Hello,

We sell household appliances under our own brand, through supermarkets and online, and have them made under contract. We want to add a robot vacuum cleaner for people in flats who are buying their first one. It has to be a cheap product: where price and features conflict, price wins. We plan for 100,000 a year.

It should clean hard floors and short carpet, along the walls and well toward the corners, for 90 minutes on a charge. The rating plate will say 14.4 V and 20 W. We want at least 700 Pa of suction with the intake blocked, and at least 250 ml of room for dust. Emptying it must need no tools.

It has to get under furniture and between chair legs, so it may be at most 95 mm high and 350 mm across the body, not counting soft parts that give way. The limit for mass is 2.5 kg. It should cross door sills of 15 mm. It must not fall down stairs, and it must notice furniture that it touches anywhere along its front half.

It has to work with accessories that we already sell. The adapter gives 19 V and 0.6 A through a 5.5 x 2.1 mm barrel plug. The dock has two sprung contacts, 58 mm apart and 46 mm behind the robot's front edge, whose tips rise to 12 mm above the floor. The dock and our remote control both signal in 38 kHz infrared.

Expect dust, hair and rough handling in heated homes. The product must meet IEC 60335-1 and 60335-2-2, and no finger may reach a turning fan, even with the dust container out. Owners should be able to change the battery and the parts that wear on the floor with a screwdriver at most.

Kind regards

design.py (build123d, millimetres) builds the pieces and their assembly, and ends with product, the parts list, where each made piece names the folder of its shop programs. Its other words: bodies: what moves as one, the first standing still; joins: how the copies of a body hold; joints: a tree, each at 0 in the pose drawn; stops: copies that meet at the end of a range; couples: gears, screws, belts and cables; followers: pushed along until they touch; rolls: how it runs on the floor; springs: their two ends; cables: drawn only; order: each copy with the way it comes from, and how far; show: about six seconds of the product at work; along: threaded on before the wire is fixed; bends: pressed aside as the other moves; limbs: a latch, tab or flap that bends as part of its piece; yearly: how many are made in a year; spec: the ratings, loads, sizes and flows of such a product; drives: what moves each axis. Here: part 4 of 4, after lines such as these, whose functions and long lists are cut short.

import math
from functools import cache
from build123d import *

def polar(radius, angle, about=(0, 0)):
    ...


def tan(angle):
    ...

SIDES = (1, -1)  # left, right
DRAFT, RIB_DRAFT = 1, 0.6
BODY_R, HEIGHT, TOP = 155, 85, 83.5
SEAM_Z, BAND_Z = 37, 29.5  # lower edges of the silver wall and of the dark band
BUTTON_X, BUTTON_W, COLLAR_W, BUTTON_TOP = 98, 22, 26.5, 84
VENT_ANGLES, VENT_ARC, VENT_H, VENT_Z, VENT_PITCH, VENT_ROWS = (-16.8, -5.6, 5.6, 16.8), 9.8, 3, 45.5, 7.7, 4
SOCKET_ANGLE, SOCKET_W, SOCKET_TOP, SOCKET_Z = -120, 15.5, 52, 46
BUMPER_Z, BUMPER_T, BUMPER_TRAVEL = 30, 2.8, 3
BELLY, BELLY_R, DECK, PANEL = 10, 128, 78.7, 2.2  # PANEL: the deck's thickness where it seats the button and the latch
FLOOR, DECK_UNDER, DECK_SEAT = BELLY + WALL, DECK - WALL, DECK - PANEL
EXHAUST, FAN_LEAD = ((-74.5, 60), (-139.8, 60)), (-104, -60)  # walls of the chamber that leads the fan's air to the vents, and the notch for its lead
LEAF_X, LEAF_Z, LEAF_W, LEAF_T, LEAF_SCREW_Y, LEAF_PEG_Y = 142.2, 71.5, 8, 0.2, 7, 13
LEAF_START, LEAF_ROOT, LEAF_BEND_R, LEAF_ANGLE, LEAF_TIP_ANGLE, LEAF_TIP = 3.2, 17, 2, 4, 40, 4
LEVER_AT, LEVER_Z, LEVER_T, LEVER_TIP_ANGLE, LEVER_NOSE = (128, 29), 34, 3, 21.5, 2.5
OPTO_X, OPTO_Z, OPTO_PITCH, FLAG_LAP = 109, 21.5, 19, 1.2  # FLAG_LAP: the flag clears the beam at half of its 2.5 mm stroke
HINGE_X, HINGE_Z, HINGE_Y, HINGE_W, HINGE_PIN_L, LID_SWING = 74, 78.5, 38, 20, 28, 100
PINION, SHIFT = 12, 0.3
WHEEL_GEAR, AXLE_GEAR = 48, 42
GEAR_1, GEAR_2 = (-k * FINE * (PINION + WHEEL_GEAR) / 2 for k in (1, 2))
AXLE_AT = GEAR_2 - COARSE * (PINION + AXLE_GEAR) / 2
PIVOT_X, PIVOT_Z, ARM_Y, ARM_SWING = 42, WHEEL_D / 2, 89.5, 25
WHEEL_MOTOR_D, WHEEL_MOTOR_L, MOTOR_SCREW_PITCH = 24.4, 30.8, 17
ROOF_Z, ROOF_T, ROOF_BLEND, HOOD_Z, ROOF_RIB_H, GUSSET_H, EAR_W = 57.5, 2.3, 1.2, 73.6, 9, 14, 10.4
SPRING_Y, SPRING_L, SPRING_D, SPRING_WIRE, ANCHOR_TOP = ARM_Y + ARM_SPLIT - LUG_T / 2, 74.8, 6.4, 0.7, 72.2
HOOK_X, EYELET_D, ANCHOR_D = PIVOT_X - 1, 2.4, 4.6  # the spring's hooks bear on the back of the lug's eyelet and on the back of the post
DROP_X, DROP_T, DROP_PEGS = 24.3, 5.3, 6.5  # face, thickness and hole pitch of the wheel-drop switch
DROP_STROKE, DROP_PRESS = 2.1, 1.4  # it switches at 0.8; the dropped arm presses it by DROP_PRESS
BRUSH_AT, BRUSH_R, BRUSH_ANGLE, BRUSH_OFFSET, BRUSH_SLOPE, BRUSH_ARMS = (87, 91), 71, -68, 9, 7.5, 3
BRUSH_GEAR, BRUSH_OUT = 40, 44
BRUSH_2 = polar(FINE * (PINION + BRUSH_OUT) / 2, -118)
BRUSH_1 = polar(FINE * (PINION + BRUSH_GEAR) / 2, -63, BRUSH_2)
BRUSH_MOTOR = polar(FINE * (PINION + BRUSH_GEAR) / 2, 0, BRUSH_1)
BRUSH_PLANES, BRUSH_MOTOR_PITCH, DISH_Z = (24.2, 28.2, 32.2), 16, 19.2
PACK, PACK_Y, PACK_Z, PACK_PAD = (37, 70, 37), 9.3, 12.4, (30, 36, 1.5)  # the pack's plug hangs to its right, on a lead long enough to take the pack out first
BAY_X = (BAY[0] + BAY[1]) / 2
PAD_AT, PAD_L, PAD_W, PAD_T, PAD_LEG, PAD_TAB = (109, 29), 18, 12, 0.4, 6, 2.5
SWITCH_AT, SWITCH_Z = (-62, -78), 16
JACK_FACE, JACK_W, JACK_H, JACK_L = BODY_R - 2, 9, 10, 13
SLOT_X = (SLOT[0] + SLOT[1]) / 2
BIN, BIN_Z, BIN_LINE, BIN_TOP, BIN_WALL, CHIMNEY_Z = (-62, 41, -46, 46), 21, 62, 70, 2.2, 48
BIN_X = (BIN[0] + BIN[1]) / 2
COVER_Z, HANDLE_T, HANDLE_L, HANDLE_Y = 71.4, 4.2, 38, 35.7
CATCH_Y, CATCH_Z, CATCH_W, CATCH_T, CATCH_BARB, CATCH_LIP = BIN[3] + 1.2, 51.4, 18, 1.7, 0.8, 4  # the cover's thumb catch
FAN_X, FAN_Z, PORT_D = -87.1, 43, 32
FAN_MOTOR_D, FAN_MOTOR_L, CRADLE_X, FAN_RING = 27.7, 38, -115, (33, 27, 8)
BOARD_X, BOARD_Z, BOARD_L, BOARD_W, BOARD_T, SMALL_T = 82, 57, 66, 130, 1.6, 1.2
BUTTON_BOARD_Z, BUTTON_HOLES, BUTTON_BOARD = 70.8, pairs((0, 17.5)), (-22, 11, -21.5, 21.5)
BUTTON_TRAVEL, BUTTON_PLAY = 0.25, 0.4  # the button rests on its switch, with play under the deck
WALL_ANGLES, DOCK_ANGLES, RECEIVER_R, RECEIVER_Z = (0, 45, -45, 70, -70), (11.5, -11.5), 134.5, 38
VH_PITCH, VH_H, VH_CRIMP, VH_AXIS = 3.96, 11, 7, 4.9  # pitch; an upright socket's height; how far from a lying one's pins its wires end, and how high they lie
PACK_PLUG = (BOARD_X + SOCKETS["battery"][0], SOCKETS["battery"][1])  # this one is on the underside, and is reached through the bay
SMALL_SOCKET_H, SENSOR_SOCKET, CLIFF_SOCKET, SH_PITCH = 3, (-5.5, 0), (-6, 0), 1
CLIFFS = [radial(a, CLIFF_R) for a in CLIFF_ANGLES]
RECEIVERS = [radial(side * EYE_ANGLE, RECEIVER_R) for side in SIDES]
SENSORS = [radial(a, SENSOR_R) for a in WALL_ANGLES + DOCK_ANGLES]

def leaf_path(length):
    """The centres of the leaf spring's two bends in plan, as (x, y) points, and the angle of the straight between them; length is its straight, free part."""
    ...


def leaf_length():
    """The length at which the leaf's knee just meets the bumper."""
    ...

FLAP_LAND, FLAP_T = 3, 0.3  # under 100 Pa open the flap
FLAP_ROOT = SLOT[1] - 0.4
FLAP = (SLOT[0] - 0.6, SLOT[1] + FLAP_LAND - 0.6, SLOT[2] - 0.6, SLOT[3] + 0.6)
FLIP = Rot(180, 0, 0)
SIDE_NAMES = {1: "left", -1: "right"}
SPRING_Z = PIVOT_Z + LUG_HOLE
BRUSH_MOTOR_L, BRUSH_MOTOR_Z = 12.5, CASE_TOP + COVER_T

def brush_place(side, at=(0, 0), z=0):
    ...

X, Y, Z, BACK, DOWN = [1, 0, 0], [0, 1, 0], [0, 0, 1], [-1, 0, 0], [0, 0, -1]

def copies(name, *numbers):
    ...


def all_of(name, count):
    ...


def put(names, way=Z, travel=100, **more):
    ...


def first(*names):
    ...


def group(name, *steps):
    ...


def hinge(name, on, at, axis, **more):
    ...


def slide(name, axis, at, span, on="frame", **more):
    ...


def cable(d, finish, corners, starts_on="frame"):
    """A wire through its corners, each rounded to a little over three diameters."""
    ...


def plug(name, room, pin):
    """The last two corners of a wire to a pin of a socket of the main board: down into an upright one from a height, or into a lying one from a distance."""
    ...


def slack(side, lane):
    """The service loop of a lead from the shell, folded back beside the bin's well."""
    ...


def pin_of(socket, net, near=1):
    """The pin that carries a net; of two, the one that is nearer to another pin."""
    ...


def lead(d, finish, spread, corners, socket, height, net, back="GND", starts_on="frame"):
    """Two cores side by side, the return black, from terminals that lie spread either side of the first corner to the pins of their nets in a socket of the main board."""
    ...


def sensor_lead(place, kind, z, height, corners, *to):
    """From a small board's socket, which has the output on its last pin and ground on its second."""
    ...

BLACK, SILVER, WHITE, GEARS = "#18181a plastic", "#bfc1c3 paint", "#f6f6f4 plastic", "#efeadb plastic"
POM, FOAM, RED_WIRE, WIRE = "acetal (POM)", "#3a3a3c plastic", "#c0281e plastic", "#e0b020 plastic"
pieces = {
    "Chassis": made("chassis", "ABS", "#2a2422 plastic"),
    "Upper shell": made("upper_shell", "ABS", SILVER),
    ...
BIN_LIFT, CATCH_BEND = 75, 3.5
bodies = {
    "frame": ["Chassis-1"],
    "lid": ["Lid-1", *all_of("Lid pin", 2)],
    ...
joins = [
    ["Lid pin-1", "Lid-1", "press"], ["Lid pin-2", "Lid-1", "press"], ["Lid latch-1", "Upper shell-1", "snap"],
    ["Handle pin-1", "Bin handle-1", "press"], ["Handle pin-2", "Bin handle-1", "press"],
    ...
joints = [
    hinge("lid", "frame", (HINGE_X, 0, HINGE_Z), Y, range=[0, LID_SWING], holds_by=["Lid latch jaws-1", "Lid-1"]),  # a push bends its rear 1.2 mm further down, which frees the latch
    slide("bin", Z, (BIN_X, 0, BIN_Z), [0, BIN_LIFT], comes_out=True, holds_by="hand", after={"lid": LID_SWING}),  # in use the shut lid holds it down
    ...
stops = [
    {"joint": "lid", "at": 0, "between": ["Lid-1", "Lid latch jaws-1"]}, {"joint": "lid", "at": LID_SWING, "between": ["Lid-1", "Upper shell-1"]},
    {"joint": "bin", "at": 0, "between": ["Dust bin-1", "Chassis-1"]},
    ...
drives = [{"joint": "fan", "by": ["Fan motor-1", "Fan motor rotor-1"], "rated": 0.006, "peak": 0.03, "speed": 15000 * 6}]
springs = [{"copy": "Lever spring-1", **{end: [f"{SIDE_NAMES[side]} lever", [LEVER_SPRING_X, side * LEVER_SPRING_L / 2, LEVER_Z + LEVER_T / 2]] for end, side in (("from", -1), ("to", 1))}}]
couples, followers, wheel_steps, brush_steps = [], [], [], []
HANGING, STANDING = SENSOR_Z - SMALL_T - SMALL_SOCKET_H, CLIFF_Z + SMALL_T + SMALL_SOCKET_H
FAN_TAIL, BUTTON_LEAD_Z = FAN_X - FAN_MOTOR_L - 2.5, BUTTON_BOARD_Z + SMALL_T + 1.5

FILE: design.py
cables = [
    *lead(1.6, RED_WIRE, (0, 3 - FAN_MOTOR_D / 2, 0), [(FAN_TAIL, 0, FAN_Z), (-138, 0, FAN_Z), (-138, -27, 39), (-108, -28, SEAM_Z - 1.6), (FAN_LEAD[0], -44, SEAM_Z - 1.6), (FAN_LEAD[0], -72, SEAM_Z - 1.6), (-84, -72, 48), (-45, -76, 57), (40, -78, 57)], "fan", 16, "VM", "FAN"),
    *(cable(d, colour, [(x, PACK_Y - PACK[1] / 2, 36), (x, PACK_PLUG[1] - 7, 36), (x, PACK_PLUG[1] - 7, 18 + 2 * k), (PACK_PLUG[0] + k * VH_PITCH, PACK_PLUG[1], 18 + 2 * k), (PACK_PLUG[0] + k * VH_PITCH, PACK_PLUG[1], BOARD_Z - VH_H)])
      for k, x, d, colour in ((-1, BAY_X + 12, 1.8, RED_WIRE), (0, BAY_X + 10, 1.8, BLACK), (1, BAY_X + 8, 1.2, WIRE))),
    *lead(1.8, RED_WIRE, (3.5, 0, 0), [(*SWITCH_AT, SWITCH_Z + 17), (*SWITCH_AT, 46), (-62, -80, 58), (-40, -76, 62)], "switch", 17, "VM", "FUSED"),
    *lead(1.2, RED_WIRE, polar(2.5, SOCKET_ANGLE + 90), [(*polar(JACK_FACE - JACK_L - 3.5, SOCKET_ANGLE), SOCKET_Z), (*polar(126, SOCKET_ANGLE), SOCKET_Z + 2), (-56, -90, 66), (-40, -76, 69.5), (30, -76, 69.5), (48, -54, 73), (51, -36, 73)], "socket", 72, "SOCKET"),
    *lead(1, WIRE, (0, -SH_PITCH / 2, 0), [(BUTTON_X + BUTTON_BOARD[0] + 0.5, 0, BUTTON_LEAD_Z), (BUTTON_X - 36, 0, BUTTON_LEAD_Z), (50, 12, BUTTON_LEAD_Z), (50, 56, BUTTON_LEAD_Z), (38, 63, BUTTON_LEAD_Z), *slack(1, 63)[2:0:-1], (12, 63, 53), (30, 67, 64), (50, 67, 69.5)], "button", 69.5, "KEY"),
    cable(1.2, RED_WIRE, [(PAD_AT[0], PAD_AT[1] + PAD_W / 2 + 1.5, FLOOR + PAD_T), (PAD_AT[0] - 3, 38, 26), (100, 37, 45), (100, -35, 45), (118, -39.5, 47), (118, -39.5, 72), *plug("pads", 72, pin_of("pads", "PADS"))]),
    cable(1.2, BLACK, [(PAD_AT[0], -PAD_AT[1] - PAD_W / 2 - 1.5, FLOOR + PAD_T), (PAD_AT[0] + 3, -38, 25), (117, -41, 32), (117, -41, 73.5), *plug("pads", 73.5, pin_of("pads", "GND"))]),
    *sensor_lead(CLIFFS[0], "drop", STANDING, 45, [(121, 30, 45), (120, 41.5, 47), (120, 41.5, 71)], "left floor", 71, "CLIFF0"),
    *sensor_lead(SENSORS[0] * FLIP, "wall", HANGING, 48.5, [(125, -41, 48.5), (125, -41, 66), (112, -46, 68), (113, -70, 68), (104, -76, 55), (70, -73, 53), (44, -63, 53), *slack(-1, 63), (88, -66, 73.5), (110, -72, 72)], "right sensors", 71.5, "WALL0"),
]

for n, side in enumerate(SIDES, 1):
    name, Name, outward, inward = SIDE_NAMES[side], SIDE_NAMES[side].title(), [0, side, 0], [0, -side, 0]
    two = (2 * n - 1, 2 * n)
    case, cover, housing, lever = f"{Name} arm case-1", f"Arm cover-{n}", f"{Name} wheel housing-1", f"{Name} bumper lever-1"
    motor, rotor, pinion, gear_1, gear_2, axle_gear, axle, hub, tyre = (f"{piece}-{n}" for piece in ("Wheel motor", "Wheel motor rotor", "Motor pinion", "First gear", "Second gear", "Axle gear", "Wheel axle", "Wheel hub", "Tyre"))
    pins, bushes, arm_screws = copies("Gear pin", *two), copies("Axle bush", *two), copies("Arm screw", *range(4 * n - 3, 4 * n + 1))
    brush_case, brush_cover, brush_hub = f"{Name} brush case-1", f"{Name} brush cover-1", f"{Name} brush hub-1"
    brush_motor_copy, brush_rotor_copy, brush_pinion, shaft = f"Brush motor-{n}", f"Brush motor rotor-{n}", f"Motor pinion-{n + 2}", f"Brush output gear-{n}"
    brush_gears, brush_pins, tufts = copies("Brush gear", *two), copies("Brush gear pin", *two), copies("Bristle tuft", *range(3 * n - 2, 3 * n + 1))
    bodies |= {
        f"{name} arm": [case, cover, motor, *pins, *bushes, *arm_screws, *copies("Motor screw", *two)],
        f"{name} wheel": [axle_gear, axle, hub, tyre], f"{name} gear 2": [gear_2], f"{name} gear 1": [gear_1], f"{name} wheel rotor": [rotor, pinion],
        f"{name} brush": [shaft, brush_hub, *tufts], f"{name} brush gear 2": brush_gears[1:], f"{name} brush gear 1": brush_gears[:1], f"{name} brush rotor": [brush_rotor_copy, brush_pinion],
        f"{name} lever": [lever], f"{name} drop switch": [f"Wheel drop plunger-{n}"]}
    joins += [[a, b, "press"] for a, b in ((pins[0], case), (pins[1], case), (bushes[0], case), (bushes[1], cover), (pinion, rotor), (axle, hub),
                                           (brush_pins[0], brush_case), (brush_pins[1], brush_case), (brush_pinion, brush_rotor_copy), (f"Fan grommet-{n}", "Scroll plate-1"))]  # the grommet is squeezed into an open fork
    joins += [[tyre, hub, "overmould"], [f"Felt washer-{n}", brush_case, "glue"], [brush_hub, shaft, "snap"], *([brush_hub, tuft, "overmould"] for tuft in tufts)]
    joints += [
        hinge(f"{name} arm", "frame", (PIVOT_X, side * ARM_Y, PIVOT_Z), [0, -1, 0], range=[0, ARM_SWING], lifted=True),
        *(hinge(f"{name} {part}", f"{name} arm", (PIVOT_X + x, side * SPRING_Y, PIVOT_Z), Y) for part, x in (("wheel", AXLE_AT), ("gear 2", GEAR_2), ("gear 1", GEAR_1), ("wheel rotor", 0))),
        *(hinge(f"{name} {part}", "frame", brush_place(side, at, BRUSH_PLANES[0]).position, [0, 0, -side]) for part, at in (("brush", (0, 0)), ("brush gear 2", BRUSH_2), ("brush gear 1", BRUSH_1), ("brush rotor", BRUSH_MOTOR))),
        hinge(f"{name} lever", "frame", (LEVER_AT[0], side * LEVER_AT[1], LEVER_Z), [0, 0, side], range=[0, 9]),
        slide(f"{name} drop switch", BACK, (DROP_X, side * SPRING_Y, ROOF_Z + 2.9), [0, DROP_STROKE])]
    stops += [{"joint": f"{name} arm", "at": at, "between": [case, housing]} for at in (0, ARM_SWING)]
    couples += [{"follows": f"{name} {follows}", "drive": f"{name} {drive}", "ratio": -teeth / PINION, "between": [small_gear, large_gear]} for follows, drive, teeth, small_gear, large_gear in (
        ("gear 2", "wheel", AXLE_GEAR, gear_2, axle_gear), ("gear 1", "gear 2", WHEEL_GEAR, gear_1, gear_2), ("wheel rotor", "gear 1", WHEEL_GEAR, pinion, gear_1),
        ("brush gear 2", "brush", BRUSH_OUT, brush_gears[1], shaft), ("brush gear 1", "brush gear 2", BRUSH_GEAR, *brush_gears), ("brush rotor", "brush gear 1", BRUSH_GEAR, brush_pinion, brush_gears[0]))]
    followers += [{"joint": f"{name} lever", "between": [lever, "Bumper-1"], "toward": -1}, {"joint": f"{name} drop switch", "between": [f"Wheel drop plunger-{n}", case], "toward": -1}]
    drives += [{"joint": f"{name} wheel", "by": [motor, rotor], "rated": 0.12, "peak": 0.45, "speed": 80 * 6}, {"joint": f"{name} brush", "by": [brush_motor_copy, brush_rotor_copy], "rated": 0.025, "peak": 0.09, "speed": 150 * 6}]
    knee = leaf_path(leaf_length())[1]
    springs += [{"copy": f"Arm spring-{n}", "from": [f"{name} arm", [HOOK_X, side * SPRING_Y, SPRING_Z]], "to": ["frame", [HOOK_X - SPRING_L, side * SPRING_Y, SPRING_Z]]},
                {"copy": f"Bumper leaf spring-{n}", "from": ["frame", [LEAF_X, side * LEAF_START, LEAF_Z]], "to": ["bumper", [knee[0] + LEAF_BEND_R, side * (knee[1] + 1), LEAF_Z]]}]
    wheel_steps += [
        group(f"{name} wheel", first(hub), {"put": [tyre], "in_place": "poured"}),  # injection moulded on to the hub
        group(f"{name} arm cover", first(cover), put(bushes[1], inward, 30)),
        group(f"{name} arm", first(case), put([bushes[0], *pins], outward, 30), put([motor, rotor], inward, 30), put(copies("Motor screw", *two), outward, 30),
              *(put(copy, outward, 45) for copy in (pinion, gear_1, gear_2, axle_gear, axle, f"@{name} arm cover", arm_screws, f"@{name} wheel"))),
        put(f"@{name} arm"), put(housing), put(copies("Housing screw", n, n + 2, n + 4)), put([f"Wheel drop switch-{n}", f"Wheel drop plunger-{n}"]), put(f"Drop switch screw-{n}"),
        put(f"Arm spring-{n}"), put(f"Washer-{n}"), put(f"Post screw-{n}")]
    brush_steps += [
        group(f"{name} brush cover", first(brush_cover), put([brush_motor_copy, brush_rotor_copy], Z, 20), put(copies("Brush motor screw", *two), DOWN, 20), put(brush_pinion, DOWN, 20)),
        group(f"{name} brush drive", first(brush_case), *(put(copy, Z, 40) for copy in (brush_pins, shaft, brush_gears[1], brush_gears[0], f"@{name} brush cover"))),
        put(f"@{name} brush drive"), put(copies("Brush drive screw", n, n + 2, n + 4))]
    mirror_y = lambda *corners: [(x, side * y, z) for x, y, z in corners]
    motor_plug, brush_tail = (PIVOT_X - 15.5, ARM_Y - WHEEL_MOTOR_L - 2.7), (BRUSH_AT[0] + BRUSH_MOTOR[0], BRUSH_AT[1] + BRUSH_MOTOR[1])
    net = lambda signal: f"{Name[0]}_{signal}"
    cables += [
        *lead(1.6, WIRE, (1, 0, 0), mirror_y((*motor_plug, PIVOT_Z + 5.5), (*motor_plug, 51), (37, 59, 58), (42, 59.5, 71)), f"{name} wheel", 71, net("A"), net("B"), starts_on=f"{name} arm"),
        *lead(1, "#2e9a62 plastic", (0, 5.08, 0), mirror_y((DROP_X - 10, SPRING_Y, ROOF_Z + 2.9), (9, SPRING_Y, ROOF_Z + 2.9), (2, 88, 62), (10, 82, 64), (60, 82, 68), (80, 72, 69.5)), f"{name} wheel", 69.5, net("DROP")),
        *lead(1.1, RED_WIRE, (-side * (WHEEL_MOTOR_D / 2 - 3), 0, 0), mirror_y((*brush_tail, BRUSH_MOTOR_Z + BRUSH_MOTOR_L + 2.5), (*brush_tail, 70)), f"{name} brush", 70, "VM", net("BRUSH")),
        *lead(1, WIRE, (4, 0, 0), mirror_y((OPTO_X, LEVER_AT[1] + 3, OPTO_Z + 5), (OPTO_X, 39, OPTO_Z + 5), (114, 42, 38), (119, 38, 48), (119, 38, 69.5)), f"{name} floor", 69.5, net("BUMP")),
        *sensor_lead(CLIFFS[n], "drop", STANDING, 46, mirror_y((58, 120, 50), (61, 117, 63), (66, 96, 67), (88, 78, 67), (113, 73, 67), (116, 50, 70)), f"{name} floor", 70, net("CLIFF")),
        *sensor_lead(SENSORS[n + 2] * FLIP, "wall", HANGING, 51, [*mirror_y((58, 118, 51), (56, 116, 64), (56, 88, 62), (46, 81, 53)), *slack(side, 81), *mirror_y((88, 78, 73), (106, 77, 72))], f"{name} sensors", 71.5, net("WALL2")),
        *sensor_lead(SENSORS[n] * FLIP, "wall", HANGING, 51, [*mirror_y((76, 80, 51), (44, 71, 53)), *slack(side, 71), *mirror_y((101, 73, 72.5))], f"{name} sensors", 71.5, net("WALL1")),
        *sensor_lead(SENSORS[n + 4] * FLIP, "receiver", HANGING, 51, [*mirror_y((122, 41, 51), (122, 41, 64), (114, 46, 66), (114.5, 72, 65), (105, 78, 55), (70, 76, 53), (44, 67, 53)), *slack(side, 67), *mirror_y((96, 70, 73))], f"{name} sensors", 71.5, net("DOCK")),
        *sensor_lead(RECEIVERS[n - 1], "receiver", RECEIVER_Z + SMALL_T + SMALL_SOCKET_H, 60, mirror_y((-60, 76, 66), (26, 76, 66), (47.5, 64, 67), (48, 52, 70)), f"{name} rear", 70, net("REAR"))]

order = [
    first("Chassis-1"),
    put(all_of("Charging pad", 2), DOWN, 20), put("Main switch-1", DOWN, 40), put("Battery pad-1", DOWN, 60),
    group("caster", first("Caster fork-1"), put("Caster stem-1", Z, 20), put("Caster roller-1", DOWN, 25), put("Caster pin-1", Y, 30), put("Caster ring-1", Z, 10)),
    put("@caster", DOWN, 50),
    put("Nozzle-1"), put(all_of("Nozzle screw", 2)), put("Nozzle seal-1"),
    put("Scraper-1", DOWN, 20), put("Scraper strip-1", DOWN, 20), put(all_of("Scraper screw", 3), DOWN, 20),
    put(all_of("Drop sensor holder", 3)), put(all_of("Drop sensor board", 3)), put(copies("Receiver board", 3, 4)), put(all_of("Lower board screw", 8)),
    *wheel_steps, *brush_steps,
    group("impeller", first("Impeller-1"), put("Impeller shroud-1", X, 20)),
    group("fan", first("Scroll plate-1"), put(["Fan motor-1", "Fan motor rotor-1"], BACK, 30), put(copies("Motor screw", 5, 6), X, 20), put("@impeller", X, 20), put("Fan scroll-1", X, 30),
          put(all_of("Scroll screw", 4), BACK, 50), put("Fan seal-1", X, 20), put("Motor ring-1", BACK, 30), put(all_of("Fan grommet", 2), BACK, 20)),
    put("@fan"), put(all_of("Optical switch", 2)), put(all_of("Switch screw", 4)),
    group("levers", first("Left bumper lever-1"), put("Lever spring-1", [0, -1, 0], 20), put("Right bumper lever-1", [0, -1, 0], 20)),
    put("@levers"), put(copies("Washer", 3, 4, 5, 6)), put(copies("Post screw", 3, 4, 5, 6)),
    put("Main board-1"), put(all_of("Main board screw", 4)),
    group("socket", first("Socket holder-1"), put("Charging socket-1", [*polar(-1, SOCKET_ANGLE), 0], 20)),
    put("@socket"), put(all_of("Receiver window", 2)),
    group("lid", first("Lid-1"), put("Lid pin-1", Y, 30), put("Lid pin-2", [0, -1, 0], 30)),
    group("button board", first("Button board-1"), put(["Tact switch-1", "Tact plunger-1"], Z, 10)),
    *(group(f"wall sensor {n}", first(f"Wall sensor board-{n}"), put(f"Wall sensor holder-{n}", [*polar(1, a), 0], 20)) for n, a in enumerate(WALL_ANGLES, 1)),
    group("filter", first("Prefilter frame-1"), put("Prefilter mesh-1", X, 10), put("Fine filter-1", [-1, 0, -tan(DRAFT)], 20)),
    group("bin cover", first("Bin cover-1"), put("Cover seal-1", DOWN, 20), put("Bin handle-1", Z, 15), put("Handle pin-1", Y, 25), put("Handle pin-2", [0, -1, 0], 25)),
    group("bin", first("Dust bin-1"), put("Inlet flap-1", Z, 40), put("Filter seal-1", Z, 60), put("@filter", Z, 60), put("@bin cover", Z, 40), put("Cover pin-1", BACK, 30), put("Cover pin-2", X, 30)),
    group("shell", first("Upper shell-1"), put("@bin", Z, 70),
          put(["Lid latch-1", "Lid latch jaws-1"], Z, 30), put("@lid", Z, 30), put("Lid surround-1", Z, 20), put("Top plate-1", Z, 20), put(all_of("Top plate screw", 6), DOWN, 60),
          put("Button-1", DOWN, 60), put("@button board", DOWN, 60), *(put(f"@wall sensor {n}", DOWN, 50) for n in range(1, 6)), put(copies("Receiver board", 1, 2), DOWN, 50),
          put(all_of("Upper board screw", 9), DOWN, 60), put(all_of("Bumper leaf spring", 2), X, 20), put(all_of("Leaf screw", 2), X, 20)),
    put("@shell"), put(all_of("Shell screw", 8), DOWN, 50),  # the shell's leads are plugged in with it held 120 mm up, and their slack is laid beside the bin's well
    group("bumper", first("Bumper-1"), put("Bumper window-1", X, 140)),
    put("@bumper", X, 170), put("Bumper strip-1", DOWN, 40), put(all_of("Strip screw", 6), DOWN, 40),  # from the front, the bumper's wall presses the leaves and levers back
    put("Battery-1", DOWN, 60), put("Battery door-1", DOWN, 20), put(all_of("Door screw", 2), DOWN, 30), put(all_of("Felt washer", 2), DOWN, 20),
    *(step for n, side in enumerate(SIDES, 1) for step in (
        group(f"{SIDE_NAMES[side]} brush", first(*copies("Bristle tuft", *range(3 * n - 2, 3 * n + 1))), {"put": [f"{SIDE_NAMES[side].title()} brush hub-1"], "in_place": "poured"}),  # injection moulded on to the tufts
        put(f"@{SIDE_NAMES[side]} brush", DOWN, 25))),
]

product = {
    "name": "Robot vacuum cleaner",
    "yearly": 100000,
    "pieces": pieces, "bodies": bodies, "joins": joins, "joints": joints, "stops": stops, "couples": couples, "followers": followers, "springs": springs, "drives": drives, "cables": cables, "order": order,
    "bends": [["Lid latch jaws-1", "Lid-1"], ["Fan seal-1", "Dust bin-1"]],
    "limbs": [{"name": "inlet flap", "of": "Inlet flap-1", "box": [[FLAP[0] - 1, FLAP[2] - 1, CHIMNEY_Z - 1], [FLAP_ROOT, FLAP[3] + 1, CHIMNEY_Z + 1]], "at": [FLAP_ROOT, 0, CHIMNEY_Z + FLAP_T], "axis": Y, "range": [0, 50]},
              {"name": "cover catch", "of": "Bin cover-1", "box": [[BIN_X - CATCH_W, CATCH_Y - 0.05, CATCH_Z - 10], [BIN_X + CATCH_W, CATCH_Y + 10, COVER_Z]], "at": [BIN_X, CATCH_Y + CATCH_T / 2, COVER_Z], "axis": X, "range": [0, CATCH_BEND]}],
    "rolls": {"along": X, "wheels": [["left wheel", "Tyre-1"], ["right wheel", "Tyre-2"], ["caster roller", "Caster roller-1"]]},
    "show": [
        {"move": {"button": BUTTON_TRAVEL}, "seconds": 0.2}, {"move": {"button": 0, "inlet flap": 50}, "light": True, "seconds": 0.2},
        {"move": {"roll": 400, "left brush": 1440, "right brush": 1440, "fan": 7200}, "seconds": 1.8, "steady": True},
        {"move": {"bumper": BUMPER_TRAVEL}, "seconds": 0.2},
        {"move": {"bumper": 0, "roll": 200, "caster swivel": 180, "left brush": 2160, "right brush": 2160, "fan": 10800}, "seconds": 1},
        {"move": {"lid": LID_SWING, "inlet flap": 0}, "seconds": 1}, {"move": {"handle": 90}, "seconds": 0.4}, {"move": {"bin": BIN_LIFT}, "seconds": 0.8},
        {"move": {"handle": 0, "cover catch": CATCH_BEND}, "seconds": 0.3}, {"move": {"bin cover": 110}, "seconds": 0.6}],
    "spec": {"size": [2 * BODY_R, None, HEIGHT], "grams": 2200, "volts": 14.4, "watts": 20, "run_hours": 1.5,
             "flows": [{"of": "air", "in": [SLOT_X, 0, BELLY], "out": [-BODY_R + 2.5, 15, VENT_Z + VENT_PITCH], "open": {"inlet flap": 50}}]},
}
